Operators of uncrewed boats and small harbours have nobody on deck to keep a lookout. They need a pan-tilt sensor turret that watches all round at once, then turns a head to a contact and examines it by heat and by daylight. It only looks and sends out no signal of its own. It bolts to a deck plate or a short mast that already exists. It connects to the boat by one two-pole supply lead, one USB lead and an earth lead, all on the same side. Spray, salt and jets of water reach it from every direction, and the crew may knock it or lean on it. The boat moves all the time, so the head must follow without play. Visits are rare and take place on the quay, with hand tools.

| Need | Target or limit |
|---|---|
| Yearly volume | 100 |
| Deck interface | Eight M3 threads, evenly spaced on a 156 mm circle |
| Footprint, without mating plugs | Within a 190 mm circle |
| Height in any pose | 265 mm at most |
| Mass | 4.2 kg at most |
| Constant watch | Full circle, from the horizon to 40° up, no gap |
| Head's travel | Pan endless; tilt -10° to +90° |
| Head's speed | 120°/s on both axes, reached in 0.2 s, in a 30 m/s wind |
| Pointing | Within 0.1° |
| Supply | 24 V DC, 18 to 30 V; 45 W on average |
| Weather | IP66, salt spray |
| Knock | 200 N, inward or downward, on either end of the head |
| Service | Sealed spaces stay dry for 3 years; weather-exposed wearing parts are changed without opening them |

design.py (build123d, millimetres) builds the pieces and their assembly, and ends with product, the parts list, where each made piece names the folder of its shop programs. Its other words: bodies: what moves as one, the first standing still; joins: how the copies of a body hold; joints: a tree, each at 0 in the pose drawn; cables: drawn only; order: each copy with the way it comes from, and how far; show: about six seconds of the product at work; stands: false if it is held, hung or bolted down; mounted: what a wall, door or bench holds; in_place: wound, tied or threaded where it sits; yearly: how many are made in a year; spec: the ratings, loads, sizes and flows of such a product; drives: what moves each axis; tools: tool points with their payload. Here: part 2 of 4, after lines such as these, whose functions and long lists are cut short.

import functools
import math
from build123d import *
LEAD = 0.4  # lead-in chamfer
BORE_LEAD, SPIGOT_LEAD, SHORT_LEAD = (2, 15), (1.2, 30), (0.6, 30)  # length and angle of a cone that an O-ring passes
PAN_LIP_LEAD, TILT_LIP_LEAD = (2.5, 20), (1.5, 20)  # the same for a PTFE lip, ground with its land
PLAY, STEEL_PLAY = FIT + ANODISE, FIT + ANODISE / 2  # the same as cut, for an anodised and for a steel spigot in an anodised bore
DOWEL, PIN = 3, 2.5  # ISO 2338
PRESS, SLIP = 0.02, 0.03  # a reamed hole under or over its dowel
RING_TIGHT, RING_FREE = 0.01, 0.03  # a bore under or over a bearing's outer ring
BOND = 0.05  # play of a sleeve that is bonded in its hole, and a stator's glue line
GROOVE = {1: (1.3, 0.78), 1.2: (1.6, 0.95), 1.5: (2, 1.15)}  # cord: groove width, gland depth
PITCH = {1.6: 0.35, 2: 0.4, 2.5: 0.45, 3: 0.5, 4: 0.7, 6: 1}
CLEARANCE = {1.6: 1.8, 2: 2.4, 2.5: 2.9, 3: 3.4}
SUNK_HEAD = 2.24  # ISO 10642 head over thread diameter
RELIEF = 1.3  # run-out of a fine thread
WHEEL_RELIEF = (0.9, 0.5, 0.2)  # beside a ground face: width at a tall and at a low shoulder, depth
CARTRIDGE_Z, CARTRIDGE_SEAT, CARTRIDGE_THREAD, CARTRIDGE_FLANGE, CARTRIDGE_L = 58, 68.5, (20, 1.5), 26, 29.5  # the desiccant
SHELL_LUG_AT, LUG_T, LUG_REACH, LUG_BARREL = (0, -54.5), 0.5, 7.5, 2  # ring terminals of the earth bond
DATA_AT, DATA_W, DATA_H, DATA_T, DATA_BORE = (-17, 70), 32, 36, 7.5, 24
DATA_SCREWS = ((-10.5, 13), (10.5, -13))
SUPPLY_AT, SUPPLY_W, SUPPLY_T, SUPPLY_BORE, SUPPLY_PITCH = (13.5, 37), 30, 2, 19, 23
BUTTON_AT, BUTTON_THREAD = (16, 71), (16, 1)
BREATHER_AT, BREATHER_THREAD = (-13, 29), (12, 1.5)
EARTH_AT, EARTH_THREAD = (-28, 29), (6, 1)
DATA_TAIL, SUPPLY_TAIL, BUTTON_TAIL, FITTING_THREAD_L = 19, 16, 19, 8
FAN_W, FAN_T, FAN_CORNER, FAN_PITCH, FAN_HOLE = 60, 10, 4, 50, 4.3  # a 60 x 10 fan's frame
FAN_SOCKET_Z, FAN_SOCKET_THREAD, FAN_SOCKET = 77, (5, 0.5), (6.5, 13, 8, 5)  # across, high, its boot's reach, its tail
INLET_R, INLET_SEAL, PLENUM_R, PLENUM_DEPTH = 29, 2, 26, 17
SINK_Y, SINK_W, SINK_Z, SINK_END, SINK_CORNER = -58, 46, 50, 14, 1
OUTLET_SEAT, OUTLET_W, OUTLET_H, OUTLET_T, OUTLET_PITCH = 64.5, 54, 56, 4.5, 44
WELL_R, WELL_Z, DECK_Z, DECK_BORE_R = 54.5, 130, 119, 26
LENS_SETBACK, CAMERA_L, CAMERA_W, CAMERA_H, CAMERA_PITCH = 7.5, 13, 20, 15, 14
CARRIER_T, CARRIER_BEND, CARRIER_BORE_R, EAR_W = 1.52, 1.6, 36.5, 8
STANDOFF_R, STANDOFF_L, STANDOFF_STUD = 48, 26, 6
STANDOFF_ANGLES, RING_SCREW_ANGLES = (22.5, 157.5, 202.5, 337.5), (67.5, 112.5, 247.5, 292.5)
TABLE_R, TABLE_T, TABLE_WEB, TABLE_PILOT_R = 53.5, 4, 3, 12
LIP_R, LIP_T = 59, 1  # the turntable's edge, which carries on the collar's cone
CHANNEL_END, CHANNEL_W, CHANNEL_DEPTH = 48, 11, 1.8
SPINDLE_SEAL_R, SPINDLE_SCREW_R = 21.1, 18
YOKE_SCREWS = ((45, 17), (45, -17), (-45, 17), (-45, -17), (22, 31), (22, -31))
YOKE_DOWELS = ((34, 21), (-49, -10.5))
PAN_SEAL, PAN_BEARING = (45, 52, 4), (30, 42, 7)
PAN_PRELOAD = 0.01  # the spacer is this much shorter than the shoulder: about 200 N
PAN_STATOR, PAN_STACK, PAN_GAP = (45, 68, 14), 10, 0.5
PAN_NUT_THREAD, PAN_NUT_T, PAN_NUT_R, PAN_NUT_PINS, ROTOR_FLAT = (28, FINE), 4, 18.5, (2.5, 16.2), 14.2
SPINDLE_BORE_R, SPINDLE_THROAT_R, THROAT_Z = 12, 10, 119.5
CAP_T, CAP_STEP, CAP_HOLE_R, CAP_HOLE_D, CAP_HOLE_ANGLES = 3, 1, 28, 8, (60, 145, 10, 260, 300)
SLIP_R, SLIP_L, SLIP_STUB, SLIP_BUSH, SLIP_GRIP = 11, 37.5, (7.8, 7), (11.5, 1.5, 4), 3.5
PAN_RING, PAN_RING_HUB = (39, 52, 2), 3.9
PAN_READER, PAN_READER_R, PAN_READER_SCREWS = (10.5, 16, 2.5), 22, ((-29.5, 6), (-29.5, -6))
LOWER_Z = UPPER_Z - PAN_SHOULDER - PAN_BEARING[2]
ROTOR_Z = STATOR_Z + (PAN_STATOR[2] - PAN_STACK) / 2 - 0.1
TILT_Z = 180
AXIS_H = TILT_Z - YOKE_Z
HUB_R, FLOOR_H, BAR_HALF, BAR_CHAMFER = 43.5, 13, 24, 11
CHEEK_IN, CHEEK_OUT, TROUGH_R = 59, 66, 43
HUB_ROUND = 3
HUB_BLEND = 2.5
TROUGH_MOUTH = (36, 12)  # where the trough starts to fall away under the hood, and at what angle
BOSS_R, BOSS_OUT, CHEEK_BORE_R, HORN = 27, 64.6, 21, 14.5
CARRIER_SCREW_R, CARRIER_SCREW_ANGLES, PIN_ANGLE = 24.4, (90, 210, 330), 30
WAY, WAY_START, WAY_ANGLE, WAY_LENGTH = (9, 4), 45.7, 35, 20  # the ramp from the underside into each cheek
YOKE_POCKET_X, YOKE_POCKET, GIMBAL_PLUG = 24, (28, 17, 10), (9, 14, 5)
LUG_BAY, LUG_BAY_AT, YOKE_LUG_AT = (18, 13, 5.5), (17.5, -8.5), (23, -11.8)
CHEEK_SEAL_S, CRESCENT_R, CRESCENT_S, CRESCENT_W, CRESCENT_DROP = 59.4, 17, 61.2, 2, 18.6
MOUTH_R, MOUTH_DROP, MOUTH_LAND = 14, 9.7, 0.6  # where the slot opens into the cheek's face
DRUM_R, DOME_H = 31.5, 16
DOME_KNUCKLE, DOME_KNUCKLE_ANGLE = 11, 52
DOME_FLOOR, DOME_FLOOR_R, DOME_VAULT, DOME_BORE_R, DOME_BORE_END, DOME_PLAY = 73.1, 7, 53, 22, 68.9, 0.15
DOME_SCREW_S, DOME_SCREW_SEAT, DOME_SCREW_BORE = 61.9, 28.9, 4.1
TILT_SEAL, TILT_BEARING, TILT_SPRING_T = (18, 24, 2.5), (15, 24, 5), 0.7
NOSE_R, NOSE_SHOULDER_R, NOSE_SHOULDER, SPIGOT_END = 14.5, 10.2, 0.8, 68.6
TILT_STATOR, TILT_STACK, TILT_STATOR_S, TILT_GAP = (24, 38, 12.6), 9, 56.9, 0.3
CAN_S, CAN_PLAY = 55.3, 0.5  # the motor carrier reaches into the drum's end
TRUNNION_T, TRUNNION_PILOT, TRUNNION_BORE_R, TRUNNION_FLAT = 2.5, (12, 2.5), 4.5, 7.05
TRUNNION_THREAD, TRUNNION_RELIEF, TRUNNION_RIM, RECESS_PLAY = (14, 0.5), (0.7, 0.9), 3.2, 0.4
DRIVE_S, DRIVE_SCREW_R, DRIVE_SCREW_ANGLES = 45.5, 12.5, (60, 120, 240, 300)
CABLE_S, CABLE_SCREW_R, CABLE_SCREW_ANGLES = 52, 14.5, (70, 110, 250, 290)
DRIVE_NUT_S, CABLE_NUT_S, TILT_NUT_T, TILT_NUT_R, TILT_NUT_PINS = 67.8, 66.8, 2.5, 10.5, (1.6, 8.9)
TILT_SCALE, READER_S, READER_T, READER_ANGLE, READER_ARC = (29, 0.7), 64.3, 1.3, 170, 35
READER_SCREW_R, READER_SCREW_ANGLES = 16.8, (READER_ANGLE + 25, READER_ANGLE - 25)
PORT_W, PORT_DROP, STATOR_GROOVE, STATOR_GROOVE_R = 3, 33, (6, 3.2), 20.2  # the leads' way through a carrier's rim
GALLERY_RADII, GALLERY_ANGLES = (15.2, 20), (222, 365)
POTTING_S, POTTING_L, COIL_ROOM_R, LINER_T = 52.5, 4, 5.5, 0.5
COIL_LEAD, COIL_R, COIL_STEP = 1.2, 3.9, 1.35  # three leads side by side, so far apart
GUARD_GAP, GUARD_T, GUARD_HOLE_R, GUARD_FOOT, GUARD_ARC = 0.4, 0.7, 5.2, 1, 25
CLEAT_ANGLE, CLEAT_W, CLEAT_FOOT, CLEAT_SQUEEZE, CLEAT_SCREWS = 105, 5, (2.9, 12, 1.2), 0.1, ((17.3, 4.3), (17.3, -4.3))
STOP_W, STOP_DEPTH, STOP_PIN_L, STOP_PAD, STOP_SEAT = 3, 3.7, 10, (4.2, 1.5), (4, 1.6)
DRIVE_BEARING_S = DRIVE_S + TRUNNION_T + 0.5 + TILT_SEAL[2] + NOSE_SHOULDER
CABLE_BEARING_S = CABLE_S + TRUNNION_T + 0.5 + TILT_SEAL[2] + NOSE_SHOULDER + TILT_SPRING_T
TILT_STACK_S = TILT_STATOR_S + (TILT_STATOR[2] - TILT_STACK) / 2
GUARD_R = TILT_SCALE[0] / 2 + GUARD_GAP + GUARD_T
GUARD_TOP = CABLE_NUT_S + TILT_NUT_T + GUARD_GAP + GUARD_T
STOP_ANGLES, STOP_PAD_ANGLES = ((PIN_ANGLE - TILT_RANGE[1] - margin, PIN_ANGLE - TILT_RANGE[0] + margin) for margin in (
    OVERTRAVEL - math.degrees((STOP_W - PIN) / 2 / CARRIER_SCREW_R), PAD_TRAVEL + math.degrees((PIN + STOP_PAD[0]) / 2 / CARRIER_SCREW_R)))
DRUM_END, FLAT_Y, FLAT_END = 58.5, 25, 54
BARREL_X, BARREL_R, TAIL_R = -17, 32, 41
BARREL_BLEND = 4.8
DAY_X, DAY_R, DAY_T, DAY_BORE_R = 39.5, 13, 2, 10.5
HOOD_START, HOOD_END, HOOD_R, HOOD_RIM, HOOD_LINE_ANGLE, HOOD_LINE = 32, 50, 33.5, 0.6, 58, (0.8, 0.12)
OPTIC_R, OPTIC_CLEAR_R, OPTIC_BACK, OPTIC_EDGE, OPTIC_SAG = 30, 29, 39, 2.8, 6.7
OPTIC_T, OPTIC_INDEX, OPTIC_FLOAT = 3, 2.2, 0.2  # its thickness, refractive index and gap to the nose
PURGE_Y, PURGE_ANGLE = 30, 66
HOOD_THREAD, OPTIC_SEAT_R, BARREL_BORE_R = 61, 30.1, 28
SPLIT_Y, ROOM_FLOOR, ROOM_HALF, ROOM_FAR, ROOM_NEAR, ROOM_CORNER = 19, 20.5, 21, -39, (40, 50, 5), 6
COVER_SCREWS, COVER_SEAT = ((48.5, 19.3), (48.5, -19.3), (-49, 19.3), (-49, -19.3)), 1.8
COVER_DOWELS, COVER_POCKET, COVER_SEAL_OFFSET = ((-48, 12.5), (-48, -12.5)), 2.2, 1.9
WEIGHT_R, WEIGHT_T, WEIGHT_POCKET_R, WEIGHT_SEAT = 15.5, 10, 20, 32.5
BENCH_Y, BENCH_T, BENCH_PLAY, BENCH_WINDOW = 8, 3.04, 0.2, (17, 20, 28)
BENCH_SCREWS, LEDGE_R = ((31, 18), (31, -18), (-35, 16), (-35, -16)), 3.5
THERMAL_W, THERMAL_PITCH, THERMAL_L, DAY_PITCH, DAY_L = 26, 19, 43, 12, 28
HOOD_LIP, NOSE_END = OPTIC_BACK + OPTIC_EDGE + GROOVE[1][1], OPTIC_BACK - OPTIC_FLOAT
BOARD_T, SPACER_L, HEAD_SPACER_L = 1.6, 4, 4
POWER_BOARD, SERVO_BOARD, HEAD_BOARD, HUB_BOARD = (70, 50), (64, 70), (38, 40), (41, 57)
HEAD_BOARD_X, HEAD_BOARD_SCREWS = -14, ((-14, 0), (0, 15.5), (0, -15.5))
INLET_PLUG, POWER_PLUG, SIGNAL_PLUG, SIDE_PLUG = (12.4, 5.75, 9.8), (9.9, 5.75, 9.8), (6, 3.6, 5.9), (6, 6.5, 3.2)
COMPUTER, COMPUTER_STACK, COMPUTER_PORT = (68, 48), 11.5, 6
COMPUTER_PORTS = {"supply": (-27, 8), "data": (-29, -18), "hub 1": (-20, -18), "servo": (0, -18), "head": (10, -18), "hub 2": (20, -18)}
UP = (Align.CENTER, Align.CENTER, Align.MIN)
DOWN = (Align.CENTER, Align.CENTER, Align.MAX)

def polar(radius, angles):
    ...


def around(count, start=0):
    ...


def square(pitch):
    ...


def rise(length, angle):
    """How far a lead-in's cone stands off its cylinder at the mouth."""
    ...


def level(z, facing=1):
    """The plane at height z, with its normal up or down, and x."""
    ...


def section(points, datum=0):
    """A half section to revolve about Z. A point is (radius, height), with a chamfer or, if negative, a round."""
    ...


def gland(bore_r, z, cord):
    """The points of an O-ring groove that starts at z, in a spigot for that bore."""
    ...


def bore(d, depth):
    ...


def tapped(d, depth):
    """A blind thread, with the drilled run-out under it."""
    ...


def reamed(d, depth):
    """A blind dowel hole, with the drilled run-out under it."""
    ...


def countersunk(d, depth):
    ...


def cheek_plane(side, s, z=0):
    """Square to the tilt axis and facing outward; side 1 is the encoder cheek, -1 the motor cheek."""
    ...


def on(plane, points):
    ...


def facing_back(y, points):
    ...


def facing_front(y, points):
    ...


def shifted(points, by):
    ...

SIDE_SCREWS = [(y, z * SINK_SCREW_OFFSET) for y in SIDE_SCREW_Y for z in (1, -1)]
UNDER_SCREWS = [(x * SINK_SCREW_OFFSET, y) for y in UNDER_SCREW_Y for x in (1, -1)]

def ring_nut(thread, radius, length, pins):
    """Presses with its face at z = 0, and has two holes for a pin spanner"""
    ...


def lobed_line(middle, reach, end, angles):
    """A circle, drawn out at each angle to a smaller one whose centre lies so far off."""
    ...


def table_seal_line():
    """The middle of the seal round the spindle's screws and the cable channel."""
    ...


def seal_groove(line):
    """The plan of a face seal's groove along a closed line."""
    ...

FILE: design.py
def make_turntable():
    """An umbrella over the pan seal, whose lip overhangs the collar's crest; its top covers the yoke's cable ways. Origin on its top."""
    (width, depth), seat = GROOVE[1.2], PAN_SEAL[0] / 2 + 0.5
    with BuildPart() as table:
        revolve(section([(TABLE_PILOT_R, 0, 0.8), (LIP_R, 0, 0.3), (LIP_R, -LIP_T), (TABLE_R, -LIP_T), (TABLE_R, -TABLE_WEB, 0.8),
                         (seat, -TABLE_WEB), (seat, -TABLE_T), (TABLE_PILOT_R, -TABLE_T, LEAD)]), Axis.Z)
        # Cable channel, seal grooves, screws and dowels
        with BuildSketch():
            SlotOverall(2 * CHANNEL_END, CHANNEL_W)
        extrude(amount=-CHANNEL_DEPTH, mode=Mode.SUBTRACT)
        extrude(seal_groove(table_seal_line()), depth, dir=(0, 0, -1), mode=Mode.SUBTRACT)
        with BuildSketch(Plane.XY.offset(-TABLE_T)):
            Circle(SPINDLE_SEAL_R + width / 2)
            Circle(SPINDLE_SEAL_R - width / 2, mode=Mode.SUBTRACT)
        extrude(amount=depth, mode=Mode.SUBTRACT)
        with Locations(*polar(SPINDLE_SCREW_R, around(6, 30))):
            countersunk(2.5, TABLE_T)
        with Locations(*level(-TABLE_WEB, -1)(YOKE_SCREWS)):
            countersunk(3, TABLE_WEB)
        with Locations(*YOKE_DOWELS):
            bore(DOWEL - PRESS, TABLE_WEB)
    return table.part


# Yoke and tilt joint
def way_plane(side):
    """The mouth of the cable ramp into a cheek."""
    run, climb = polar(1, [WAY_ANGLE])[0]
    return Plane((side * WAY_START, 0, 0), x_dir=(0, 1, 0), z_dir=(-side * run, 0, -climb))


def flange_seal_line():
    """The middle of the seal under a carrier's flange, round its seat and the slot's mouth."""
    half = GROOVE[1][0] / 2
    return lobed_line(CHEEK_BORE_R + half, MOUTH_DROP, MOUTH_R + MOUTH_LAND + half, [270])


def flange_gland():
    """Open to the seat, where the carrier is its inner wall; a land parts it from the slot's mouth."""
    with BuildSketch() as gland_plan:
        add(Face(flange_seal_line().offset_2d(GROOVE[1][0] / 2)))
        with Locations((0, -MOUTH_DROP)):
            Circle(MOUTH_R + MOUTH_LAND, mode=Mode.SUBTRACT)
        Circle(CHEEK_BORE_R + GROOVE[1][0] - 0.1)
    return gland_plan.sketch


def trough_mouth():
    """On the axis of the trough's front end, which falls away to clear the hood."""
    return Pos(BARREL_X, -TROUGH_MOUTH[0], AXIS_H - TROUGH_R) * Rot(90 + TROUGH_MOUTH[1], 0, 0) * Pos(0, TROUGH_R)


def hub_round_ends():
    """The angle from the bar at which the hub's rounded edge runs out."""
    return math.degrees(math.asin((BAR_HALF + HUB_ROUND + 1) / (HUB_R + 0.5)))


def hub_round():
    """What the rounded edge takes off the back of the hub. It runs out beside the bar"""
    start, corner = hub_round_ends(), HUB_R + 0.5
    with BuildSketch(Plane.XZ) as cove:
        Rectangle(HUB_ROUND + 0.5, HUB_ROUND, align=(Align.MIN, Align.MAX))
        with Locations((HUB_ROUND + 0.5, -HUB_ROUND)):
            Circle(HUB_ROUND, mode=Mode.SUBTRACT)
    with BuildPart() as waste:
        revolve(Rot(0, 0, start) * Pos(corner, 0, FLOOR_H) * Rot(0, 0, 180) * cove.sketch, Axis.Z, 180 - 2 * start)
    ends = [Rot(0, 0, angle) * Pos(corner, 0, FLOOR_H) * Rot(0, 0, turn) * revolve(cove.sketch, Axis.Z, 180, mode=Mode.PRIVATE)
            for angle, turn in ((start, 180), (180 - start, 0))]
    return [waste.part, *ends]


def make_yoke():
    """Origin on the pan axis, in its underside."""
    neck = AXIS_H - math.sqrt(BOSS_R ** 2 - BAR_HALF ** 2)
    half = [(CHEEK_OUT - BAR_CHAMFER, 0), (CHEEK_OUT, BAR_CHAMFER), (CHEEK_OUT, AXIS_H - HORN), (BOSS_OUT, AXIS_H - HORN),
            (BOSS_OUT, neck), (CHEEK_IN, neck), (CHEEK_IN, FLOOR_H)]
    with BuildPart() as yoke:
        with BuildSketch(Plane.XZ):
            Polygon(*half, *[(-x, z) for x, z in reversed(half)], align=None)
        extrude(amount=BAR_HALF, both=True)
        Cylinder(HUB_R, FLOOR_H, align=UP)
        fillet([e for e in yoke.edges().filter_by(Axis.Z) if abs(e.center().X) < HUB_R and abs(e.center().Y) > 1], HUB_BLEND)
        for waste in hub_round():
            with PolarLocations(0, 2):
                add(waste, mode=Mode.SUBTRACT)
        with Locations(*facing_back(0, [(BARREL_X, AXIS_H)])):
            Cylinder(TROUGH_R, 2 * HUB_R + 2, mode=Mode.SUBTRACT)
        with Locations(trough_mouth()):
            Cylinder(TROUGH_R, HUB_R, mode=Mode.SUBTRACT)
        for side in (1, -1):
            face = cheek_plane(side, BOSS_OUT, AXIS_H)
            # The boss under the dome and the carrier's seat
            with Locations(face):
                Cylinder(BOSS_R, BOSS_OUT - CHEEK_IN, align=DOWN)
                Cylinder(BOSS_R, CHEEK_OUT - BOSS_OUT, align=UP, mode=Mode.SUBTRACT)
                bore(2 * CHEEK_BORE_R, BOSS_OUT - CHEEK_IN)
                with Locations(*polar(CARRIER_SCREW_R, CARRIER_SCREW_ANGLES)):
                    bore(2, BOSS_OUT - CHEEK_IN)
                with Locations(*polar(CARRIER_SCREW_R, [PIN_ANGLE])):
                    bore(PIN - PRESS, BOSS_OUT - CHEEK_IN)
            with Locations(*facing_back(BOSS_R, [(side * DOME_SCREW_S, AXIS_H)])):
                tapped(2, 3.7)
            # The leads' way: a ramp, a slot, and its mouth in the cheek's face. Leads are laid first; the carrier's flange covers them,
            # and its body passes clear. An O-ring on each side shuts out the weather
            with BuildSketch(way_plane(side).offset(WAY[1])):
                SlotOverall(*WAY)
            extrude(amount=-WAY[1] - WAY_LENGTH, mode=Mode.SUBTRACT)
            with BuildSketch(cheek_plane(side, CRESCENT_S, AXIS_H - CRESCENT_DROP / 2)):
                SlotCenterToCenter(CRESCENT_DROP, 2 * CRESCENT_R, rotation=90)
            extrude(amount=CRESCENT_W, mode=Mode.SUBTRACT)
            with Locations(*on(face, [(0, -MOUTH_DROP)])):
                bore(2 * MOUTH_R, BOSS_OUT - CRESCENT_S)
            extrude(face * flange_gland(), GROOVE[1][1], dir=-face.z_dir, mode=Mode.SUBTRACT)
            with Locations(face.offset(-GROOVE[1][1])):
                Cone(CHEEK_BORE_R - 0.1, CHEEK_BORE_R + 0.3, LEAD, align=DOWN, mode=Mode.SUBTRACT)
            with Locations(cheek_plane(side, CHEEK_SEAL_S, AXIS_H)):
                Cylinder(CHEEK_BORE_R - PLAY + GROOVE[1][1], GROOVE[1][0], align=UP, mode=Mode.SUBTRACT)
        # Underside: the plug's pocket and the earth lead's bay inside the seal, screws and dowels
        for at, (length, width, depth), corner in (((YOKE_POCKET_X, 0), YOKE_POCKET, 5.5), (LUG_BAY_AT, LUG_BAY, 3.5)):
            with BuildSketch():
                with Locations(at):
                    RectangleRounded(length, width, corner)
            extrude(amount=depth, mode=Mode.SUBTRACT)
        with Locations(*level(LUG_BAY[2], -1)([YOKE_LUG_AT])):
            tapped(2.5, 5.2)
        with Locations(*level(0, -1)(YOKE_SCREWS)):
            tapped(3, 6)
        with Locations(*level(0, -1)(YOKE_DOWELS)):
            reamed(DOWEL + SLIP, 5.5)
    return yoke.part


def dome(side):
    """Slides over a cheek's boss, and is held by one screw from behind. Origin on its rim."""
    knuckle = Vector(DRUM_R - DOME_KNUCKLE, 0) + Vector(*polar(DOME_KNUCKLE, [DOME_KNUCKLE_ANGLE])[0])
    depth, pocket = CHEEK_OUT - CHEEK_IN, BOSS_R + DOME_PLAY
    with BuildPart() as cap:
        with BuildSketch(Plane.XZ):
            with BuildLine():
                rim = RadiusArc((DRUM_R, 0), knuckle, -DOME_KNUCKLE)
                TangentArc((0, DOME_H), knuckle, tangent=(1, 0))
                Polyline((0, DOME_H), (0, 0), rim @ 0)
            make_face()
        revolve(axis=Axis.Z)
        with BuildSketch(Plane.XZ):
            with BuildLine():
                wall = shifted([(DOME_FLOOR_R, DOME_FLOOR), (0, DOME_FLOOR), (0, CHEEK_IN), (pocket + LEAD, CHEEK_IN), (pocket, CHEEK_IN + LEAD),
                                (pocket, CHEEK_OUT), (DOME_BORE_R + rise(*SHORT_LEAD), CHEEK_OUT), (DOME_BORE_R, CHEEK_OUT + SHORT_LEAD[0]),
                                (DOME_BORE_R, DOME_BORE_END)], (0, -CHEEK_IN))
                Polyline(*wall)
                RadiusArc(wall[0], wall[-1], DOME_VAULT)
            make_face()
        revolve(axis=Axis.Z, mode=Mode.SUBTRACT)
        with Locations((0, -DRUM_R, 0)):
            Box(2 * (BAR_HALF + DOME_PLAY), 2 * DRUM_R, depth, align=UP, mode=Mode.SUBTRACT)
        with Locations(dome_screw_plane(side)):
            bore(CLEARANCE[2], DOME_SCREW_SEAT - BOSS_R)
            Cylinder(DOME_SCREW_BORE / 2, 4, align=UP, mode=Mode.SUBTRACT)
    return cap.part


def dome_screw_plane(side):
    return Plane((side * DOME_SCREW_SEAT, 0, DOME_SCREW_S - CHEEK_IN), z_dir=(side, 0, 0))


def make_encoder_dome():
    return dome(1)


def make_motor_dome():
    return dome(-1)


def carrier(trunnion_s, body_s, room_r, seat, inside):
    """What both tilt carriers share: the nose with seal and bearing, the leads' port, the flange, and the dome's spigot"""
    nose, body, spigot = trunnion_s + TRUNNION_T + 0.5, CHEEK_BORE_R - PLAY, DOME_BORE_R - PLAY
    shoulder = nose + TILT_SEAL[2]
    with BuildPart() as part:
        revolve(section([(TILT_SEAL[1] / 2, nose, 0.3), (NOSE_R, nose, LEAD), (NOSE_R, body_s), (body - rise(*SHORT_LEAD), body_s),
                         (body, body_s + SHORT_LEAD[0]), (body, BOSS_OUT), (BOSS_R - 0.1, BOSS_OUT, 0.2), (BOSS_R - 0.1, CHEEK_OUT),
                         (spigot, CHEEK_OUT), *gland(DOME_BORE_R, CHEEK_OUT + 0.5, 1), (spigot, SPIGOT_END, 0.3), (room_r, SPIGOT_END, 0.3),
                         *inside, (seat, shoulder + NOSE_SHOULDER), (NOSE_SHOULDER_R, shoulder + NOSE_SHOULDER),
                         (NOSE_SHOULDER_R, shoulder), (TILT_SEAL[1] / 2, shoulder)], CHEEK_OUT), Axis.Z)
        with Locations((0, -PORT_DROP, CRESCENT_S - CHEEK_OUT)):
            Cylinder(CRESCENT_R, PORT_W, align=UP, mode=Mode.SUBTRACT)
        with Locations(*polar(CARRIER_SCREW_R, CARRIER_SCREW_ANGLES)):
            countersunk(2, CHEEK_OUT - BOSS_OUT)
        with Locations(*polar(CARRIER_SCREW_R, [PIN_ANGLE])):
            bore(PIN + 0.05, CHEEK_OUT - BOSS_OUT)
    return part.part


def stator_groove():
    with BuildSketch() as groove:
        with Locations((0, STATOR_GROOVE[1] / 2 - STATOR_GROOVE_R)):
            SlotOverall(*STATOR_GROOVE)
    return groove.sketch


def make_motor_carrier():
    """A can for the stator, whose lead runs back along a groove beside it to the port, and so never leaves the yoke"""
    stator, floor = TILT_STATOR[1] / 2 + BOND, TILT_STATOR_S - 0.5
    seat = (TILT_BEARING[1] + RING_FREE) / 2  # this bearing is bonded, and locates the head
    with BuildPart() as part:
        add(carrier(DRIVE_S, CAN_S, stator, seat, [(stator, TILT_STACK_S), (stator - 1, TILT_STACK_S), (stator - 1, floor), (seat, floor, LEAD)]))
        extrude(Pos(0, 0, CRESCENT_S - CHEEK_OUT) * stator_groove(), SPIGOT_END - CRESCENT_S, dir=(0, 0, 1), mode=Mode.SUBTRACT)
    return part.part


def gallery():
    with BuildSketch() as plan:
        with BuildLine(mode=Mode.PRIVATE) as arc:
            CenterArc((0, 0), sum(GALLERY_RADII) / 2, GALLERY_ANGLES[0], GALLERY_ANGLES[1] - GALLERY_ANGLES[0])
        SlotArc(arc.edge(), GALLERY_RADII[1] - GALLERY_RADII[0])
    return plan.sketch


def cleat_screws():
    return [tuple(Vector(at).rotate(Axis.Z, CLEAT_ANGLE))[:2] for at in CLEAT_SCREWS]


def make_encoder_carrier():
    """The loom comes in by the port, and ends at two plugs in an open gallery, so that the carrier can be drawn"""
    seat, room = (TILT_BEARING[1] + RING_FREE) / 2, GALLERY_RADII[1] + 0.1  # this bearing floats on its wave spring
    with BuildPart() as part:
        add(carrier(CABLE_S, CHEEK_IN, room, seat, [(room, READER_S), (seat, READER_S, LEAD)]))
        extrude(Pos(0, 0, CRESCENT_S - CHEEK_OUT) * gallery(), READER_S - CRESCENT_S, dir=(0, 0, 1), mode=Mode.SUBTRACT)
        with Locations(*level(READER_S - CHEEK_OUT)(polar(READER_SCREW_R, READER_SCREW_ANGLES) + cleat_screws())):
            tapped(1.6, 3.4)
    return part.part


def sector(radius, middle, half):
    """A slice that reaches beyond this radius."""
    with BuildSketch() as piece:
        Polygon((0, 0), *polar(2 * radius, (middle - half, middle, middle + half)), align=None)
    return piece.sketch


def make_lead_guard():
    """Stands still over the turning nut and scale; the head's leads lie on it and enter the trunnion by its rounded hole.
    Origin on its foot"""
    nut, scale, ceiling = TILT_NUT_R + GUARD_GAP, GUARD_R - GUARD_T, CABLE_NUT_S + GUARD_GAP
    with BuildPart() as guard:
        revolve(section([(GUARD_HOLE_R, GUARD_TOP, -0.4), (GUARD_HOLE_R, GUARD_TOP - GUARD_T, -0.2), (nut, GUARD_TOP - GUARD_T), (nut, ceiling),
                         (scale, ceiling), (scale, READER_S), (GUARD_R, READER_S), (GUARD_R, ceiling + 1, -1),
                         (nut + GUARD_GAP, GUARD_TOP, -3)], READER_S), Axis.Z)
        with BuildSketch():
            Circle(GALLERY_RADII[1])
            Circle(scale, mode=Mode.SUBTRACT)
            add(sector(GUARD_R, CLEAT_ANGLE, GUARD_ARC), mode=Mode.INTERSECT)
        extrude(amount=GUARD_FOOT)
        extrude(sector(GUARD_R, READER_ANGLE, READER_ARC + 2), ceiling + 0.3 - READER_S, dir=(0, 0, 1), mode=Mode.SUBTRACT)
        with Locations(*level(GUARD_FOOT)(cleat_screws())):
            bore(CLEARANCE[1.6], GUARD_FOOT)
    return guard.part


def make_lead_clamp():
    """A finger that presses the head's leads on the guard, just before their coil. Origin on the tilt axis, level with its foot"""
    seat, press, (length, width, height) = READER_S + GUARD_FOOT, GUARD_TOP + COIL_LEAD - CLEAT_SQUEEZE, CLEAT_FOOT
    heel, knee = GUARD_R + 0.2, CABLE_NUT_S + GUARD_GAP + 1.3
    with BuildPart() as clamp:
        extrude(section([(GUARD_HOLE_R + 0.4, press, -0.3), (TILT_NUT_R - 0.3, press, -1.5), (TILT_NUT_R + 1.2, GUARD_TOP + 0.1), (heel, knee, -1.5),
                         (heel, seat), (heel + length, seat), (heel + length, knee + 1.2), (GUARD_R - 1.5, press - 0.2), (TILT_NUT_R - 0.3, press + 0.8),
                         (GUARD_HOLE_R + 0.4, press + 0.8, -0.3)], seat), CLEAT_W / 2, both=True)
        with Locations((heel + length / 2, 0)):
            Box(length, width, height, align=UP)
        with Locations(*level(height)(CLEAT_SCREWS)):
            bore(CLEARANCE[1.6], height)
    return clamp.part


def trunnion(seat_s, screw_r, angles, bearing_s, nut_s, inside):
    """A flanged stub with a ground seal land and bearing seat, a flat and a fine thread; origin on its flange"""
    pilot, land, shaft, thread = TRUNNION_PILOT[0] / 2 - STEEL_PLAY, TILT_SEAL[0] / 2, TILT_BEARING[0] / 2, TRUNNION_THREAD[0] / 2
    back, front, rim = seat_s - TRUNNION_PILOT[1], seat_s + TRUNNION_T, screw_r + TRUNNION_RIM
    neck, flat, (wide, narrow, undercut) = nut_s - TRUNNION_RELIEF[0], bearing_s + TILT_BEARING[2] + 0.2, WHEEL_RELIEF
    with BuildPart() as stub:
        revolve(section([(pilot, back, 0.3), (pilot, seat_s), (rim, seat_s, 0.3), (rim, front), (land - undercut, front),
                         (land - undercut, front + wide), (land, front + wide), (land, bearing_s - TILT_LIP_LEAD[0]),
                         (land - rise(*TILT_LIP_LEAD), bearing_s), (shaft - undercut, bearing_s), (shaft - undercut, bearing_s + narrow),
                         (shaft, bearing_s + narrow), (shaft, neck, 0.2), (thread - LEAD, neck), (thread - LEAD, neck + TRUNNION_RELIEF[1]),
                         (thread, neck + TRUNNION_RELIEF[1]), (thread, nut_s + TILT_NUT_T, 0.3), *inside], seat_s), Axis.Z)
        with Locations((TRUNNION_FLAT + 1, 0, flat - seat_s)):  # drives the rotor, or clocks the scale
            Box(2, TILT_BEARING[0], nut_s - flat, align=UP, mode=Mode.SUBTRACT)
        with Locations(*level(TRUNNION_T)(polar(screw_r, angles))):
            countersunk(2.5, TRUNNION_T)
    return stub.part


def make_drive_trunnion():
    """Its bore is blind, and shuts the head."""
    return trunnion(DRIVE_S, DRIVE_SCREW_R, DRIVE_SCREW_ANGLES, DRIVE_BEARING_S, DRIVE_NUT_S, [
        (TRUNNION_BORE_R, DRIVE_NUT_S + TILT_NUT_T, 0.8), (TRUNNION_BORE_R, DRIVE_S), (0, DRIVE_S), (0, DRIVE_S - TRUNNION_PILOT[1])])


def make_cable_trunnion():
    """Its bore holds the leads' coil, and at a step the potting that shuts the head."""
    return trunnion(CABLE_S, CABLE_SCREW_R, CABLE_SCREW_ANGLES, CABLE_BEARING_S, CABLE_NUT_S, [
        (COIL_ROOM_R, CABLE_NUT_S + TILT_NUT_T, 0.3), (COIL_ROOM_R, POTTING_S), (TRUNNION_BORE_R, POTTING_S),
        (TRUNNION_BORE_R, CABLE_S - TRUNNION_PILOT[1], 0.5)])


def make_trunnion_nut():
    return ring_nut(TRUNNION_THREAD[0], TILT_NUT_R, TILT_NUT_T, TILT_NUT_PINS)


# Head
@functools.cache
def head_skin():
    """The drum and the barrel that crosses it, blended, from the hood's shoulder to the rear flat."""
    with BuildPart() as skin:
        Cylinder(DRUM_R, 2 * DRUM_END, rotation=(0, 90, 0))
        with Locations((BARREL_X, -FLAT_Y, 0)):
            Box(FLAT_END - BARREL_X, DRUM_R, 2 * DRUM_R, align=(Align.MIN, Align.MAX, Align.CENTER), mode=Mode.SUBTRACT)
        with Locations((BARREL_X, 0, 0)):
            Cylinder(BARREL_R, 2 * HOOD_END, rotation=(90, 0, 90))
        fillet([e for e in skin.edges() if e.geom_type != GeomType.LINE and abs((e @ 0.5).Y) < HOOD_END - 1
                and abs(math.hypot((e @ 0.5).X - BARREL_X, (e @ 0.5).Z) - BARREL_R) < 0.01], BARREL_BLEND)
        with Locations((0, FLAT_Y + BARREL_R, 0), (0, -HOOD_START - BARREL_R, 0)):
            Box(2 * FLAT_END, 2 * BARREL_R, 3 * BARREL_R, mode=Mode.SUBTRACT)
        with BuildSketch(Plane.XZ.offset(FLAT_Y)):  # the narrow flat on the barrel's far side has no blend
            with Locations((BARREL_X, 0)):
                Rectangle(FLAT_END + BARREL_X, 3 * BARREL_R, align=(Align.MAX, Align.CENTER))
                Circle(BARREL_R, mode=Mode.SUBTRACT)
        extrude(amount=DRUM_R, mode=Mode.SUBTRACT)
    return skin.part


def room_outline():
    """The head's inside seen along the barrel"""
    taper, end, tip = ROOM_NEAR
    with BuildSketch() as room:
        with Locations((BARREL_X, 0)):
            Circle(BARREL_BORE_R)
        Polygon((BARREL_X, -ROOM_HALF), (taper, -ROOM_HALF), (end, -tip), (end, tip), (taper, ROOM_HALF),
                (BARREL_X, ROOM_HALF), align=None)
        with Locations((ROOM_FAR - 10, 0)):
            Rectangle(20, 2 * BARREL_R, mode=Mode.SUBTRACT)
        fillet(room.vertices(), ROOM_CORNER)
    return room.sketch


def ledge_outline():
    """The room in front of the optical bracket, which sits on four lobes"""
    with BuildSketch() as room:
        add(room_outline())
        with Locations(*BENCH_SCREWS):
            Circle(LEDGE_R + 0.5, mode=Mode.SUBTRACT)
        add(room.face().outer_wire().offset_2d(-ROOM_CORNER + 0.3).offset_2d(ROOM_CORNER - 0.3))
        make_face(mode=Mode.REPLACE)
    return room.sketch


def make_head_housing():
    """Origin where the axes cross."""
    nose, (_, seal_depth) = HOOD_THREAD / 2, GROOVE[1]
    barrel = Plane((BARREL_X, 0, 0), x_dir=(1, 0, 0), z_dir=(0, -1, 0))
    with BuildPart() as housing:
        add(head_skin())
        with Locations((0, SPLIT_Y + 10, 0)):
            Box(2 * FLAT_END, 20, 3 * BARREL_R, mode=Mode.SUBTRACT)
        chamfer(housing.edges().group_by(Axis.Y)[0], 0.2)
        revolve(barrel * section([(0, HOOD_START), (nose - 0.55, HOOD_START), (nose - 0.55, HOOD_START + RELIEF), (nose, HOOD_START + RELIEF),
                                  (nose, OPTIC_BACK - seal_depth, 0.3), (OPTIC_CLEAR_R, OPTIC_BACK - seal_depth),
                                  (OPTIC_CLEAR_R, NOSE_END), (0, NOSE_END)]), Axis(barrel.origin, barrel.z_dir))
        with Locations(barrel.offset(NOSE_END)):
            bore(2 * BARREL_BORE_R, NOSE_END - ROOM_FLOOR)
        with Locations(*facing_front(-FLAT_Y, [(DAY_X, 0)])):
            bore(2 * DAY_R + 0.2, DAY_T)
            bore(2 * DAY_BORE_R - 0.4, FLAT_Y - ROOM_FLOOR)
        # The room for the optics, and the trunnions' seats
        extrude(Plane.XZ.offset(-SPLIT_Y) * room_outline(), SPLIT_Y - BENCH_Y, dir=(0, -1, 0), mode=Mode.SUBTRACT)
        extrude(Plane.XZ.offset(-BENCH_Y) * ledge_outline(), BENCH_Y + ROOM_FLOOR, dir=(0, -1, 0), mode=Mode.SUBTRACT)
        with Locations(*facing_back(BENCH_Y, BENCH_SCREWS)):
            tapped(2.5, 5.7)
        with Locations(*facing_back(SPLIT_Y, COVER_SCREWS)):
            tapped(2.5, 4.9)
        with Locations(*facing_back(SPLIT_Y, COVER_DOWELS)):
            reamed(PIN - PRESS, 3.5)
        for side, s, screw_r, angles, depth in ((1, CABLE_S, CABLE_SCREW_R, CABLE_SCREW_ANGLES, 6),
                                                (-1, DRIVE_S, DRIVE_SCREW_R, DRIVE_SCREW_ANGLES, DRIVE_S + ROOM_FAR + 1)):
            with Locations(cheek_plane(side, s)):
                Cylinder(screw_r + TRUNNION_RIM + RECESS_PLAY, DRUM_END - s, align=UP, mode=Mode.SUBTRACT)
                bore(TRUNNION_PILOT[0], depth)
                bore(TRUNNION_PILOT[0] + 2 * GROOVE[1][0], seal_depth)
                with Locations(*polar(screw_r, angles)):
                    tapped(2.5, 4.2)
        # Room for the motor's can, and the stop pin's slot, whose ends are metal under the rubber pads
        with Locations(cheek_plane(-1, DRUM_END)):
            bore(2 * (CHEEK_BORE_R + CAN_PLAY), DRUM_END - CAN_S + CAN_PLAY)
            with Locations(*polar(CARRIER_SCREW_R, STOP_PAD_ANGLES)):
                bore(*STOP_SEAT)
        with BuildSketch(cheek_plane(-1, DRUM_END)):
            with BuildLine(mode=Mode.PRIVATE) as arc:
                CenterArc((0, 0), CARRIER_SCREW_R, STOP_ANGLES[0], STOP_ANGLES[1] - STOP_ANGLES[0])
            SlotArc(arc.edge(), STOP_W)
        extrude(amount=-STOP_DEPTH, mode=Mode.SUBTRACT)
    return housing.part

def cover_seal_line():
    return room_outline().face().outer_wire().offset_2d(COVER_SEAL_OFFSET)


def purge_plane():
    (x, z), = polar(BARREL_R, [PURGE_ANGLE])
    return Plane((BARREL_X + x, PURGE_Y, z), z_dir=(x, 0, z))


def make_rear_cover():
    """The drum's back and the barrel's tail, which is rounded to swing through the yoke; origin as the housing's."""
    inside = Plane.XZ.offset(-SPLIT_Y)
    with BuildPart() as tail:
        with Locations((BARREL_X, 0, 0)):
            Cylinder(TAIL_R, TAIL_R, align=UP)
            Sphere(TAIL_R, arc_size2=0, align=DOWN)
        with Locations(*facing_back(FLAT_Y, [(BARREL_X, 0)])):
            Cylinder(BARREL_R, TAIL_R, align=UP, mode=Mode.INTERSECT)
    with BuildPart() as cover:
        add(head_skin())
        with Locations((0, SPLIT_Y + 10, 0)):
            Box(2 * FLAT_END - 0.4, 20, 3 * BARREL_R, mode=Mode.INTERSECT)
        add(tail.part)
        # Inside: the seal, room over the board, and the trim weight's pocket
        extrude(inside * seal_groove(cover_seal_line()), GROOVE[1.2][1], dir=(0, 1, 0), mode=Mode.SUBTRACT)
        extrude(inside * room_outline(), COVER_POCKET, dir=(0, 1, 0), mode=Mode.SUBTRACT)
        with Locations(*facing_front(SPLIT_Y, [(BARREL_X, 0)])):
            bore(2 * WEIGHT_POCKET_R, WEIGHT_SEAT - SPLIT_Y)
        with Locations(*facing_front(WEIGHT_SEAT, [(BARREL_X, 0)])):
            tapped(3, 5)
        with Locations(*facing_front(SPLIT_Y, COVER_DOWELS)):
            reamed(PIN + SLIP, 2.8)
        with Locations(*facing_back(SPLIT_Y + COVER_SEAT, COVER_SCREWS)):
            bore(CLEARANCE[2.5], COVER_SEAT)
            Cylinder(2.5, FLAT_Y - SPLIT_Y, align=UP, mode=Mode.SUBTRACT)
        with Locations(purge_plane()):
            bore(4, 6)
            bore(4 - PITCH[4], BARREL_R - WEIGHT_POCKET_R + 0.5)
    return cover.part


def make_hood():
    """Screws home on the barrel's shoulder, and holds the optic between two O-rings; origin on its rear face."""
    thread, front, seat = HOOD_THREAD / 2, HOOD_LIP, OPTIC_SEAT_R
    flare = math.atan2(HOOD_R - BARREL_R, HOOD_END - HOOD_START)
    with BuildPart() as hood:
        revolve(section([(thread, HOOD_START), (BARREL_R, HOOD_START, 0.2), (HOOD_R, HOOD_END), (HOOD_R - HOOD_RIM, HOOD_END),
                         (OPTIC_CLEAR_R, front + 0.6), (OPTIC_CLEAR_R, front), (seat, front), (seat, OPTIC_BACK + 0.3),
                         (thread + 0.15, OPTIC_BACK + 0.3), (thread + 0.15, OPTIC_BACK - 1.7), (thread, OPTIC_BACK - 1.7)],
                        HOOD_START), Axis.Z)
        with Locations(Pos(BARREL_R + HOOD_LINE[0] - HOOD_LINE[1], 0, 0) * Rot(0, math.degrees(flare), 0)):
            Cylinder(HOOD_LINE[0], 3 * (HOOD_END - HOOD_START), mode=Mode.SUBTRACT)  # the fine line along its flank
    return hood.part


THERMAL_SCREWS = shifted(square(THERMAL_PITCH), (BARREL_X, 0))
DAY_SCREWS = [(DAY_X, DAY_PITCH / 2), (DAY_X, -DAY_PITCH / 2)]


def make_optical_bracket():
    """Carries both cameras and the head board; its outline pilots in the housing"""
    with BuildPart() as bracket:
        with BuildSketch():
            add(room_outline())
            offset(amount=-BENCH_PLAY)
            with Locations((BENCH_WINDOW[0], 0)):
                RectangleRounded(*BENCH_WINDOW[1:], 4, mode=Mode.SUBTRACT)
        extrude(amount=BENCH_T)
        for d, places in ((CLEARANCE[2.5], BENCH_SCREWS), (CLEARANCE[2], THERMAL_SCREWS + DAY_SCREWS),
                          (2, shifted(HEAD_BOARD_SCREWS, (HEAD_BOARD_X, 0)))):
            with Locations(*places):
                Hole(d / 2)
    return bracket.part


def make_trim_weight():
    """Balances the head about the tilt axis"""
    with BuildPart() as weight:
        revolve(section([(0, 0), (WEIGHT_R, 0, 0.5), (WEIGHT_R, WEIGHT_T, 0.5), (0, WEIGHT_T)]), Axis.Z)
        with Locations((0, 0, WEIGHT_T)):
            bore(CLEARANCE[3], WEIGHT_T)
            bore(6, 4)
    return weight.part


# Boards
def board(size, screws, hole):
    with BuildPart() as laminate:
        with BuildSketch():
            RectangleRounded(*size, 2)
            with Locations(*screws):
                Circle(hole / 2, mode=Mode.SUBTRACT)
        extrude(amount=BOARD_T)
    return laminate.part


SERVO_SCREWS = [(x, -y) for x, y in UNDER_SCREWS]


def make_power_board():
    return board(POWER_BOARD, SIDE_SCREWS, 2.7)


def make_servo_board():
    return board(SERVO_BOARD, SERVO_SCREWS, 2.7)


def make_head_board():
    return board(HEAD_BOARD, HEAD_BOARD_SCREWS, 2.2)


def make_camera_hub():
    with BuildPart() as laminate:
        with BuildSketch():
            Circle(HUB_BOARD[1])
            Circle(HUB_BOARD[0], mode=Mode.SUBTRACT)
            with Locations(*polar(STANDOFF_R, STANDOFF_ANGLES)):
                Circle(3.2 / 2, mode=Mode.SUBTRACT)
        extrude(amount=BOARD_T)
    return laminate.part


# Bought parts
@functools.cache
def cap_screw(d, length):
    """ISO 4762"""
    head, key = {1.6: (3, 1.5), 2: (3.8, 1.5), 2.5: (4.5, 2), 3: (5.5, 2.5)}[d]
    with BuildPart() as screw:
        revolve(section([(0, -length), (d / 2, -length, 0.12 * d), (d / 2, 0), (head / 2, 0), (head / 2, d, 0.08 * d), (0, d)]), Axis.Z)
        with BuildSketch(Plane.XY.offset(d)):
            RegularPolygon(key / 2, 6, major_radius=False)
        extrude(amount=-0.55 * d, mode=Mode.SUBTRACT)
    return screw.part


@functools.cache
def sunk_screw(d, length):
    """ISO 10642"""
    head, key = SUNK_HEAD * d / 2, {2: 1.3, 2.5: 1.5, 3: 2}[d]
    with BuildPart() as screw:
        revolve(section([(0, -length), (d / 2, -length, 0.1 * d), (d / 2, d / 2 - head), (head, 0), (0, 0)]), Axis.Z)
        with BuildSketch():
            RegularPolygon(key / 2, 6, major_radius=False)
        extrude(amount=-0.44 * d, mode=Mode.SUBTRACT)
    return screw.part


@functools.cache
def dowel(d, length):
    """ISO 2338 and ISO 8734"""
    with BuildPart() as pin:
        revolve(section([(0, 0), (d / 2, 0, d / 10), (d / 2, length, d / 10), (0, length)]), Axis.Z)
    return pin.part


@functools.cache
def ring(inside, outside, height, edge=0):
    """Bearing rings, wave springs drawn flat, spacers, panes and pads."""
    broken = [edge] * bool(edge)
    with BuildPart() as part:
        revolve(section([(inside / 2, 0, *broken), (outside / 2, 0, *broken), (outside / 2, height, *broken),
                         (inside / 2, height, *broken)]), Axis.Z)
    return part.part


def inner_ring(size):
    return ring(size[0], size[0] + 0.32 * (size[1] - size[0]), size[2], 0.3)


def outer_ring(size):
    return ring(size[0] + 0.37 * (size[1] - size[0]), size[1], size[2], 0.3)


@functools.cache
def o_ring(inside, cord):
    with BuildPart() as seal:
        Torus((inside + cord) / 2, cord / 2)
    return seal.part


def cord_seal(line, cord=1.2):
    """An O-ring as it lies in a groove that isn't round."""
    with BuildPart() as seal:
        with BuildSketch(Plane(line @ 0, z_dir=line % 0)):
            Circle(cord / 2)
        sweep(path=line)
    return seal.part


@functools.cache
def lip_seal(size):
    """Spring-energised PTFE. The lip is at the top, toward the weather, where silicone fills the spring's groove flush.
    It is drawn as fitted; free, it is 0.3 over its seat and its lip 0.4 under the shaft"""
    shaft, seat, width = size[0] / 2 - 0.02, size[1] / 2 + 0.02, size[2]
    with BuildPart() as seal:
        revolve(section([(shaft + 0.4, 0), (seat, 0, 0.3), (seat, width), (shaft + 0.3, width), (shaft, width - 0.6),
                         (shaft, width - 1.3)]), Axis.Z)
    return seal.part


def stator(size, stack, coils):
    """A laminated ring with the end turns of its coils standing out on both faces."""
    inside, outside, height = size[0] / 2, size[1] / 2, size[2]
    with BuildPart() as part:
        with BuildSketch(Plane.XY.offset((height - stack) / 2)):
            Circle(outside)
            Circle(inside, mode=Mode.SUBTRACT)
        extrude(amount=stack)
        with BuildSketch():
            with PolarLocations((inside + outside) / 2 - 0.4, coils):
                RectangleRounded(outside - inside - 2.6, 5.4 * inside / coils, 1.5)
        extrude(amount=height)
    return part.part


def keyed_hub(outline, shaft, flat, key):
    """A turned hub whose D bore centres on the bearing's seat; key is where its flat runs from and to."""
    with BuildPart() as part:
        revolve(section([(shaft / 2 + 0.005, outline[0][1]), *outline, (shaft / 2 + 0.005, outline[-1][1])]), Axis.Z)
        with BuildSketch(Plane.XY.offset(key[0])):
            Circle(shaft / 2 + 0.5)
            with Locations((flat + 0.02 + 1, 0)):
                Rectangle(2, shaft, mode=Mode.INTERSECT)
        extrude(amount=key[1] - key[0])
    return part.part


def rotor(shaft, flat, outside, length, magnets, poles):
    """A hub with a ring of magnets, which lie (from, to) along it."""
    hub = shaft / 2 + 1.4
    with BuildPart() as part:
        add(keyed_hub([(hub, 0), (hub, magnets[0]), (outside / 2, magnets[0]), (outside / 2, magnets[1]), (hub, magnets[1]), (hub, length)],
                      shaft, flat, (magnets[0] + 1, magnets[1] - 1)))
        with PolarLocations(outside / 2, poles):
            Box(2, 0.6, 4 * length, mode=Mode.SUBTRACT)
    return part.part


def make_pan_stator():
    return stator(PAN_STATOR, PAN_STACK, 18)


def make_tilt_stator():
    return stator(TILT_STATOR, TILT_STACK, 12)


def make_pan_rotor():
    return rotor(PAN_BEARING[0], ROTOR_FLAT, PAN_STATOR[0] - 2 * PAN_GAP, LOWER_Z + PAN_PRELOAD - ROTOR_Z, (0.1, 0.1 + PAN_STACK), 20)


def make_tilt_rotor():
    foot = DRIVE_BEARING_S + TILT_BEARING[2]
    start = TILT_STACK_S - foot
    return rotor(TILT_BEARING[0], TRUNNION_FLAT, TILT_STATOR[0] - 2 * TILT_GAP, DRIVE_NUT_S - foot, (start, start + TILT_STACK), 14)


def make_pan_encoder_ring():
    """Origin on the face that the nut presses; the magnetic track hangs round the nut."""
    inner, outer, hub = PAN_RING[0] / 2, PAN_RING[1] / 2, PAN_BEARING[0] / 2 + 2
    return keyed_hub([(inner, 0), (inner, -PAN_RING[2]), (outer, -PAN_RING[2]), (outer, 0), (inner + 1.5, 1.2), (hub, 1.2), (hub, PAN_RING_HUB)],
                     PAN_BEARING[0], ROTOR_FLAT, (1.2, PAN_RING_HUB))


def make_tilt_encoder_scale():
    """Origin on the bearing's inner ring."""
    hub, rim, length = TILT_BEARING[0] / 2 + 1.2, TILT_SCALE[0] / 2, CABLE_NUT_S - CABLE_BEARING_S - TILT_BEARING[2]
    return keyed_hub([(hub, 0), (hub, length - TILT_SCALE[1]), (rim, length - TILT_SCALE[1]), (rim, length)],
                     TILT_BEARING[0], TRUNNION_FLAT, (0.5, length))


def make_pan_read_head():
    with BuildPart() as reader:
        with Locations((-PAN_READER_R - PAN_READER[0] / 2, 0)):
            Box(*PAN_READER, align=UP)
        with Locations(*PAN_READER_SCREWS):
            Hole(1.1)
    return reader.part


def make_tilt_read_head():
    with BuildPart() as reader:
        with BuildSketch():
            Circle(TILT_STATOR[1] / 2 - 0.3)
            Circle(TILT_NUT_R, mode=Mode.SUBTRACT)
            add(sector(GUARD_R, READER_ANGLE, READER_ARC), mode=Mode.INTERSECT)
            with Locations(*polar(READER_SCREW_R, READER_SCREW_ANGLES)):
                Circle(0.9, mode=Mode.SUBTRACT)
        extrude(amount=READER_T)
    return reader.part


def make_slip_ring_bush():
    """Grips the slip ring's stub in the spindle's throat, drawn unsqueezed; the yoke breathes through its slit. Origin on its flange."""
    (rim, flange, length), stub = SLIP_BUSH, SLIP_STUB[0] / 2 - 0.2
    with BuildPart() as bush:
        revolve(section([(stub, -flange), (rim, -flange), (rim, 0), (SPINDLE_THROAT_R + 0.3, 0), (SPINDLE_THROAT_R + 0.3, length, 0.8),
                         (stub, length)]), Axis.Z)
        Box(2 * rim, 1.5, 4 * length, align=(Align.MAX, Align.CENTER, Align.CENTER), mode=Mode.SUBTRACT)
    return bush.part


@functools.cache
def inline_plug(size):
    """A keyed and latched pair, mated along x."""
    length, width, height = size
    with BuildPart() as pair:
        Box(0.6 * length, width, height, align=UP)
        with Locations((0, 0, 0.4)):
            Box(length, width - 1.6, height - 0.8, align=UP)
    return pair.part


def make_fan_socket():
    """Screwed in on its seal, with the fan's angled plug on it; origin under its flange."""
    (across, height, reach, tail), thread = FAN_SOCKET, FAN_SOCKET_THREAD[0] / 2
    with BuildPart() as socket:
        revolve(section([(0, -tail), (thread, -tail, 0.3), (thread, 0), (across / 2, 0), (across / 2, height, 0.8), (0, height)]), Axis.Z)
        with Locations(Plane.YZ * Pos(0, height - across / 2)):
            Cylinder(2, reach, align=UP)
    return socket.part


@functools.cache
def earth_lug():
    """A ring terminal for M2.5, with its barrel along x."""
    with BuildPart() as lug:
        with BuildSketch():
            Circle(2.5)
            Rectangle(LUG_REACH, 1.4, align=(Align.MIN, Align.CENTER))
            Circle(2.7 / 2, mode=Mode.SUBTRACT)
        extrude(amount=LUG_T)
        with Locations(Plane.YZ.offset(LUG_REACH) * Pos(0, LUG_BARREL / 2)):
            Cylinder(LUG_BARREL / 2 - 0.1, LUG_REACH / 2, align=DOWN)
    return lug.part


def make_fan():
    with BuildPart() as fan:
        with BuildSketch():
            RectangleRounded(FAN_W, FAN_W, FAN_CORNER)
            Circle(FAN_W / 2 - 1, mode=Mode.SUBTRACT)
            with Locations(*square(FAN_PITCH)):
                Circle(FAN_HOLE / 2, mode=Mode.SUBTRACT)
        extrude(amount=FAN_T)
        Cylinder(12, FAN_T - 1, align=UP)
        with PolarLocations(20, 4, 45):
            Box(20, 2.5, 1.5, align=UP)
        with Locations((0, 0, 5.5)):
            with PolarLocations(19, 7):
                Box(16, 10, 0.8, rotation=(32, 0, 0))
    return fan.part


def make_computer():
    """Heat spreader, module, carrier and its sockets."""
    with BuildPart() as computer:
        with Locations(((COMPUTER[0] / 2 - SINK_END + 0.5) / 2, 0, 0)):
            Box(COMPUTER[0] / 2 + SINK_END - 0.5, COMPUTER[1] - 2, 3, align=UP)
        with Locations((0, 0, COMPUTER_STACK)):
            Box(COMPUTER[0] - 8, COMPUTER[1] - 18, COMPUTER_STACK - 3, align=DOWN)
        with Locations((0, 0, COMPUTER_STACK)):
            Box(*COMPUTER, BOARD_T, align=DOWN)
        with Locations(*COMPUTER_SCREWS):
            Cylinder(2.75, COMPUTER_STACK, align=UP)
            Hole(CLEARANCE[2.5] / 2)
        with Locations(*[(x, y, COMPUTER_STACK) for x, y in COMPUTER_PORTS.values()]):
            Box(*SIGNAL_PLUG[:2], COMPUTER_PORT, align=UP)
    return computer.part


@functools.cache
def plug(size, upright=True):
    """A keyed board socket with its plug in it."""
    width, depth, height = size
    with BuildPart() as pair:
        if upright:
            Box(width, depth, 0.62 * height, align=UP)
            Box(width - 1.8, depth - 1.4, height, align=UP)
            with Locations((0, depth / 2 - 0.7, 0)):
                Box(width / 3, 1.2, height - 0.6, align=UP)
        else:
            with Locations((0, 0.7, 0)):
                Box(width, depth - 1.4, height, align=UP)
            Box(width - 1.8, depth, height - 1, align=UP)
    return pair.part


def standoff(length, flats):
    """M3, male and female; origin under its stud."""
    with BuildPart() as post:
        with BuildSketch():
            RegularPolygon(flats / 2, 6, major_radius=False)
        extrude(amount=-length)
        Cylinder(1.5, STANDOFF_STUD, align=UP)
        with Locations(*level(-length, -1)([(0, 0)])):
            bore(3, 7)
    return post.part


def make_collar_camera():
    """Cased board, holder and M12 lens; origin on its back."""
    with BuildPart() as camera:
        Box(CAMERA_W, CAMERA_H, 4.5, align=UP)
        Cylinder(6, CAMERA_L - 3, align=UP)
        revolve(section([(0, CAMERA_L - 3), (6.5, CAMERA_L - 3), (6.5, CAMERA_L, 0.5), (3.5, CAMERA_L), (3, CAMERA_L - 0.6),
                         (0, CAMERA_L - 0.6)]), Axis.Z)
        with Locations(*level(0, -1)([(CAMERA_PITCH / 2, 0), (-CAMERA_PITCH / 2, 0)])):
            bore(2, 4.1)
    return camera.part


def make_thermal_camera():
    """A core with its whole lens, focused and athermal as bought; origin on its back."""
    with BuildPart() as camera:
        Box(THERMAL_W, THERMAL_W, 14, align=UP)
        revolve(section([(0, 14), (12.5, 14), (12.5, 18), (15, 18), (15, 26), (19.5, 36), (19.5, THERMAL_L, 0.5), (17.5, THERMAL_L),
                         (17, THERMAL_L - 2), (0, THERMAL_L - 1)]), Axis.Z)
        with Locations(*level(0, -1)(square(THERMAL_PITCH))):
            bore(2, 4)
    return camera.part


def make_daylight_camera():
    with BuildPart() as camera:
        revolve(section([(0, 0), (9.5, 0), (9.5, 5.5), (7, 5.5), (7, DAY_L - 8), (9, DAY_L - 8), (9, DAY_L, 0.4), (7.5, DAY_L),
                         (7, DAY_L - 1.5), (0, DAY_L - 0.8)]), Axis.Z)
        with Locations(*level(0, -1)([(0, DAY_PITCH / 2), (0, -DAY_PITCH / 2)])):
            bore(2, 4)
    return camera.part


def make_thermal_optic():
    """A dome window with flat lands at its edge. Its radii cancel: it has no power, so its place shifts neither focus nor line of sight."""
    rim, crown = OPTIC_CLEAR_R - 0.1, OPTIC_EDGE + OPTIC_SAG
    inner = (rim ** 2 + OPTIC_SAG ** 2) / (2 * OPTIC_SAG) - OPTIC_T * (1 - 1 / OPTIC_INDEX)
    land = math.sqrt(inner ** 2 - (inner - crown + OPTIC_T) ** 2)
    with BuildPart() as optic:
        with BuildSketch(Plane.XZ):
            with BuildLine():
                TangentArc((0, crown), (rim, OPTIC_EDGE), tangent=(1, 0))
                Polyline((rim, OPTIC_EDGE), (OPTIC_R - 0.2, OPTIC_EDGE), (OPTIC_R, OPTIC_EDGE - 0.2), (OPTIC_R, 0), (land, 0))
                TangentArc((0, crown - OPTIC_T), (land, 0), tangent=(1, 0))
                Line((0, crown - OPTIC_T), (0, crown))
            make_face()
        revolve(axis=Axis.Z)
    return optic.part


def set_screw(d, length):
    """ISO 4026"""
    with BuildPart() as screw:
        revolve(section([(0, -length), (d / 2, -length, 0.12 * d), (d / 2, 0), (0, 0)]), Axis.Z)
        with BuildSketch():
            RegularPolygon(d / 4, 6, major_radius=False)
        extrude(amount=-d / 2, mode=Mode.SUBTRACT)
    return screw.part


def make_data_receptacle():
    with BuildPart() as socket:
        with BuildSketch():
            RectangleRounded(DATA_W, DATA_H, 2)
        extrude(amount=DATA_T)
        revolve(section([(0, -DATA_TAIL), (DATA_BORE / 2 - 0.2, -DATA_TAIL, 1), (DATA_BORE / 2 - 0.2, 1), (13.2, 1),
                         (13.2, DATA_T + 1.5, -1.2), (11, DATA_T + 1.5), (11, DATA_T + 0.5), (0, DATA_T + 0.5)]), Axis.Z)
        revolve(section([(9.3, 2), (11, 2), (11, DATA_T + 2), (9.3, DATA_T + 2)]), Axis.Z, mode=Mode.SUBTRACT)
        Box(12.6, 6.5, 2 * DATA_T, align=UP, mode=Mode.SUBTRACT)
        with Locations(*level(DATA_T)(DATA_SCREWS)):
            CounterBoreHole(CLEARANCE[2.5] / 2, 2.6, DATA_T - 4)
    return socket.part


def make_supply_receptacle():
    with BuildPart() as socket:
        with BuildSketch():
            RectangleRounded(SUPPLY_W, SUPPLY_W, 3)
        extrude(amount=SUPPLY_T)
        revolve(section([(0, -SUPPLY_TAIL), (SUPPLY_BORE / 2 - 0.1, -SUPPLY_TAIL, 1), (SUPPLY_BORE / 2 - 0.1, 1), (10.7, 1),
                         (10.7, 8, 0.4), (9, 8), (9, SUPPLY_T), (7.2, SUPPLY_T), (7.2, 7), (0, 7)]), Axis.Z)
        with Locations((0, 0, 7)):
            Box(1, 15, 3, align=DOWN, mode=Mode.SUBTRACT)
            with GridLocations(7.2, 0, 2, 1):
                bore(1.6, 6)
        with Locations(*level(SUPPLY_T)(square(SUPPLY_PITCH))):
            countersunk(2.5, SUPPLY_T)
    return socket.part


def make_enable_button():
    r = BUTTON_THREAD[0] / 2
    with BuildPart() as button:
        revolve(section([(0, -BUTTON_TAIL), (r - 1, -BUTTON_TAIL), (r - 1, -FITTING_THREAD_L), (r, -FITTING_THREAD_L, 0.5), (r, 0),
                         (10, 0), (10, 3.5), (8.1, 5.6), (8.1, 4.5), (7.7, 4.5), (7.7, 6, 0.3), (0, 6)]), Axis.Z)
    return button.part


def make_breather():
    r = BREATHER_THREAD[0] / 2
    with BuildPart() as vent:
        revolve(section([(3, -FITTING_THREAD_L), (r, -FITTING_THREAD_L, 0.8), (r, 0), (7.3, 0), (7.3, 5, 0.4), (0, 5), (0, 3),
                         (3, 3)]), Axis.Z)
    return vent.part


def make_desiccant():
    """A perforated case of gel behind a threaded head with an indicator; origin under its flange."""
    r = CARTRIDGE_THREAD[0] / 2
    with BuildPart() as cartridge:
        revolve(section([(0, -CARTRIDGE_L), (r - 1, -CARTRIDGE_L, 1), (r - 1, -FITTING_THREAD_L), (r, -FITTING_THREAD_L, 0.8), (r, 0),
                         (CARTRIDGE_FLANGE / 2, 0), (CARTRIDGE_FLANGE / 2, 2, LEAD), (0, 2)]), Axis.Z)
        with BuildSketch():
            RegularPolygon(19 / 2, 6, major_radius=False)
        extrude(amount=6)
        with Locations((0, 0, 6)):
            bore(12, 1)
    return cartridge.part


def make_earth_stud():
    with BuildPart() as stud:
        with BuildSketch():
            RegularPolygon(4.5, 6, major_radius=False, rotation=30)
        extrude(amount=3)
        revolve(section([(0, -FITTING_THREAD_L), (EARTH_THREAD[0] / 2, -FITTING_THREAD_L, 0.5), (EARTH_THREAD[0] / 2, 1), (2.4, 1),
                         (2.4, 5.5, 0.5), (0, 5.5)]), Axis.Z)
    return stud.part


def make_grommet():
    r, hole = CAP_HOLE_D / 2, 2
    with BuildPart() as grommet:
        revolve(section([(hole, -1), (r + 1, -1), (r + 1, 0), (r, 0), (r, CAP_T), (r + 1, CAP_T), (r + 1, CAP_T + 1),
                         (hole, CAP_T + 1)]), Axis.Z)
    return grommet.part


def sachet(length, width, height):
    with BuildPart() as pack:
        with BuildSketch():
            RectangleRounded(length, width, 3)
        extrude(amount=height)
    return pack.part


# Where the pieces stand
AXES = Pos(0, 0, TILT_Z)
POWER_PLANE = Plane((SINK_W / 2 + SPACER_L, 0, SINK_Z), x_dir=(0, 1, 0), z_dir=(1, 0, 0))
SERVO_PLANE = Plane((0, 0, SINK_Z - SINK_W / 2 - SPACER_L), x_dir=(1, 0, 0), z_dir=(0, 0, -1))
COMPUTER_PLANE = Plane((-SINK_W / 2, 0, SINK_Z), x_dir=(0, -1, 0), z_dir=(-1, 0, 0))
COMPUTER_SCREWS = [(-y, z) for y, z in SIDE_SCREWS]
HUB_Z = DECK_Z - CARRIER_T - STANDOFF_L - BOARD_T
BENCH_PLANE = Plane((0, BENCH_Y, TILT_Z), x_dir=(1, 0, 0), z_dir=(0, 1, 0))
HEAD_BOARD_PLANE = Plane((HEAD_BOARD_X, BENCH_Y + BENCH_T + HEAD_SPACER_L, TILT_Z), x_dir=(1, 0, 0), z_dir=(0, 1, 0))
OUTLET_PLANE = Plane((0, OUTLET_SEAT, SINK_Z), x_dir=(1, 0, 0), z_dir=(0, 1, 0))
FAN_SOCKET_PLANE = Plane((0, SINK_Y + PLENUM_DEPTH, FAN_SOCKET_Z), x_dir=(1, 0, 0), z_dir=(0, -1, 0))
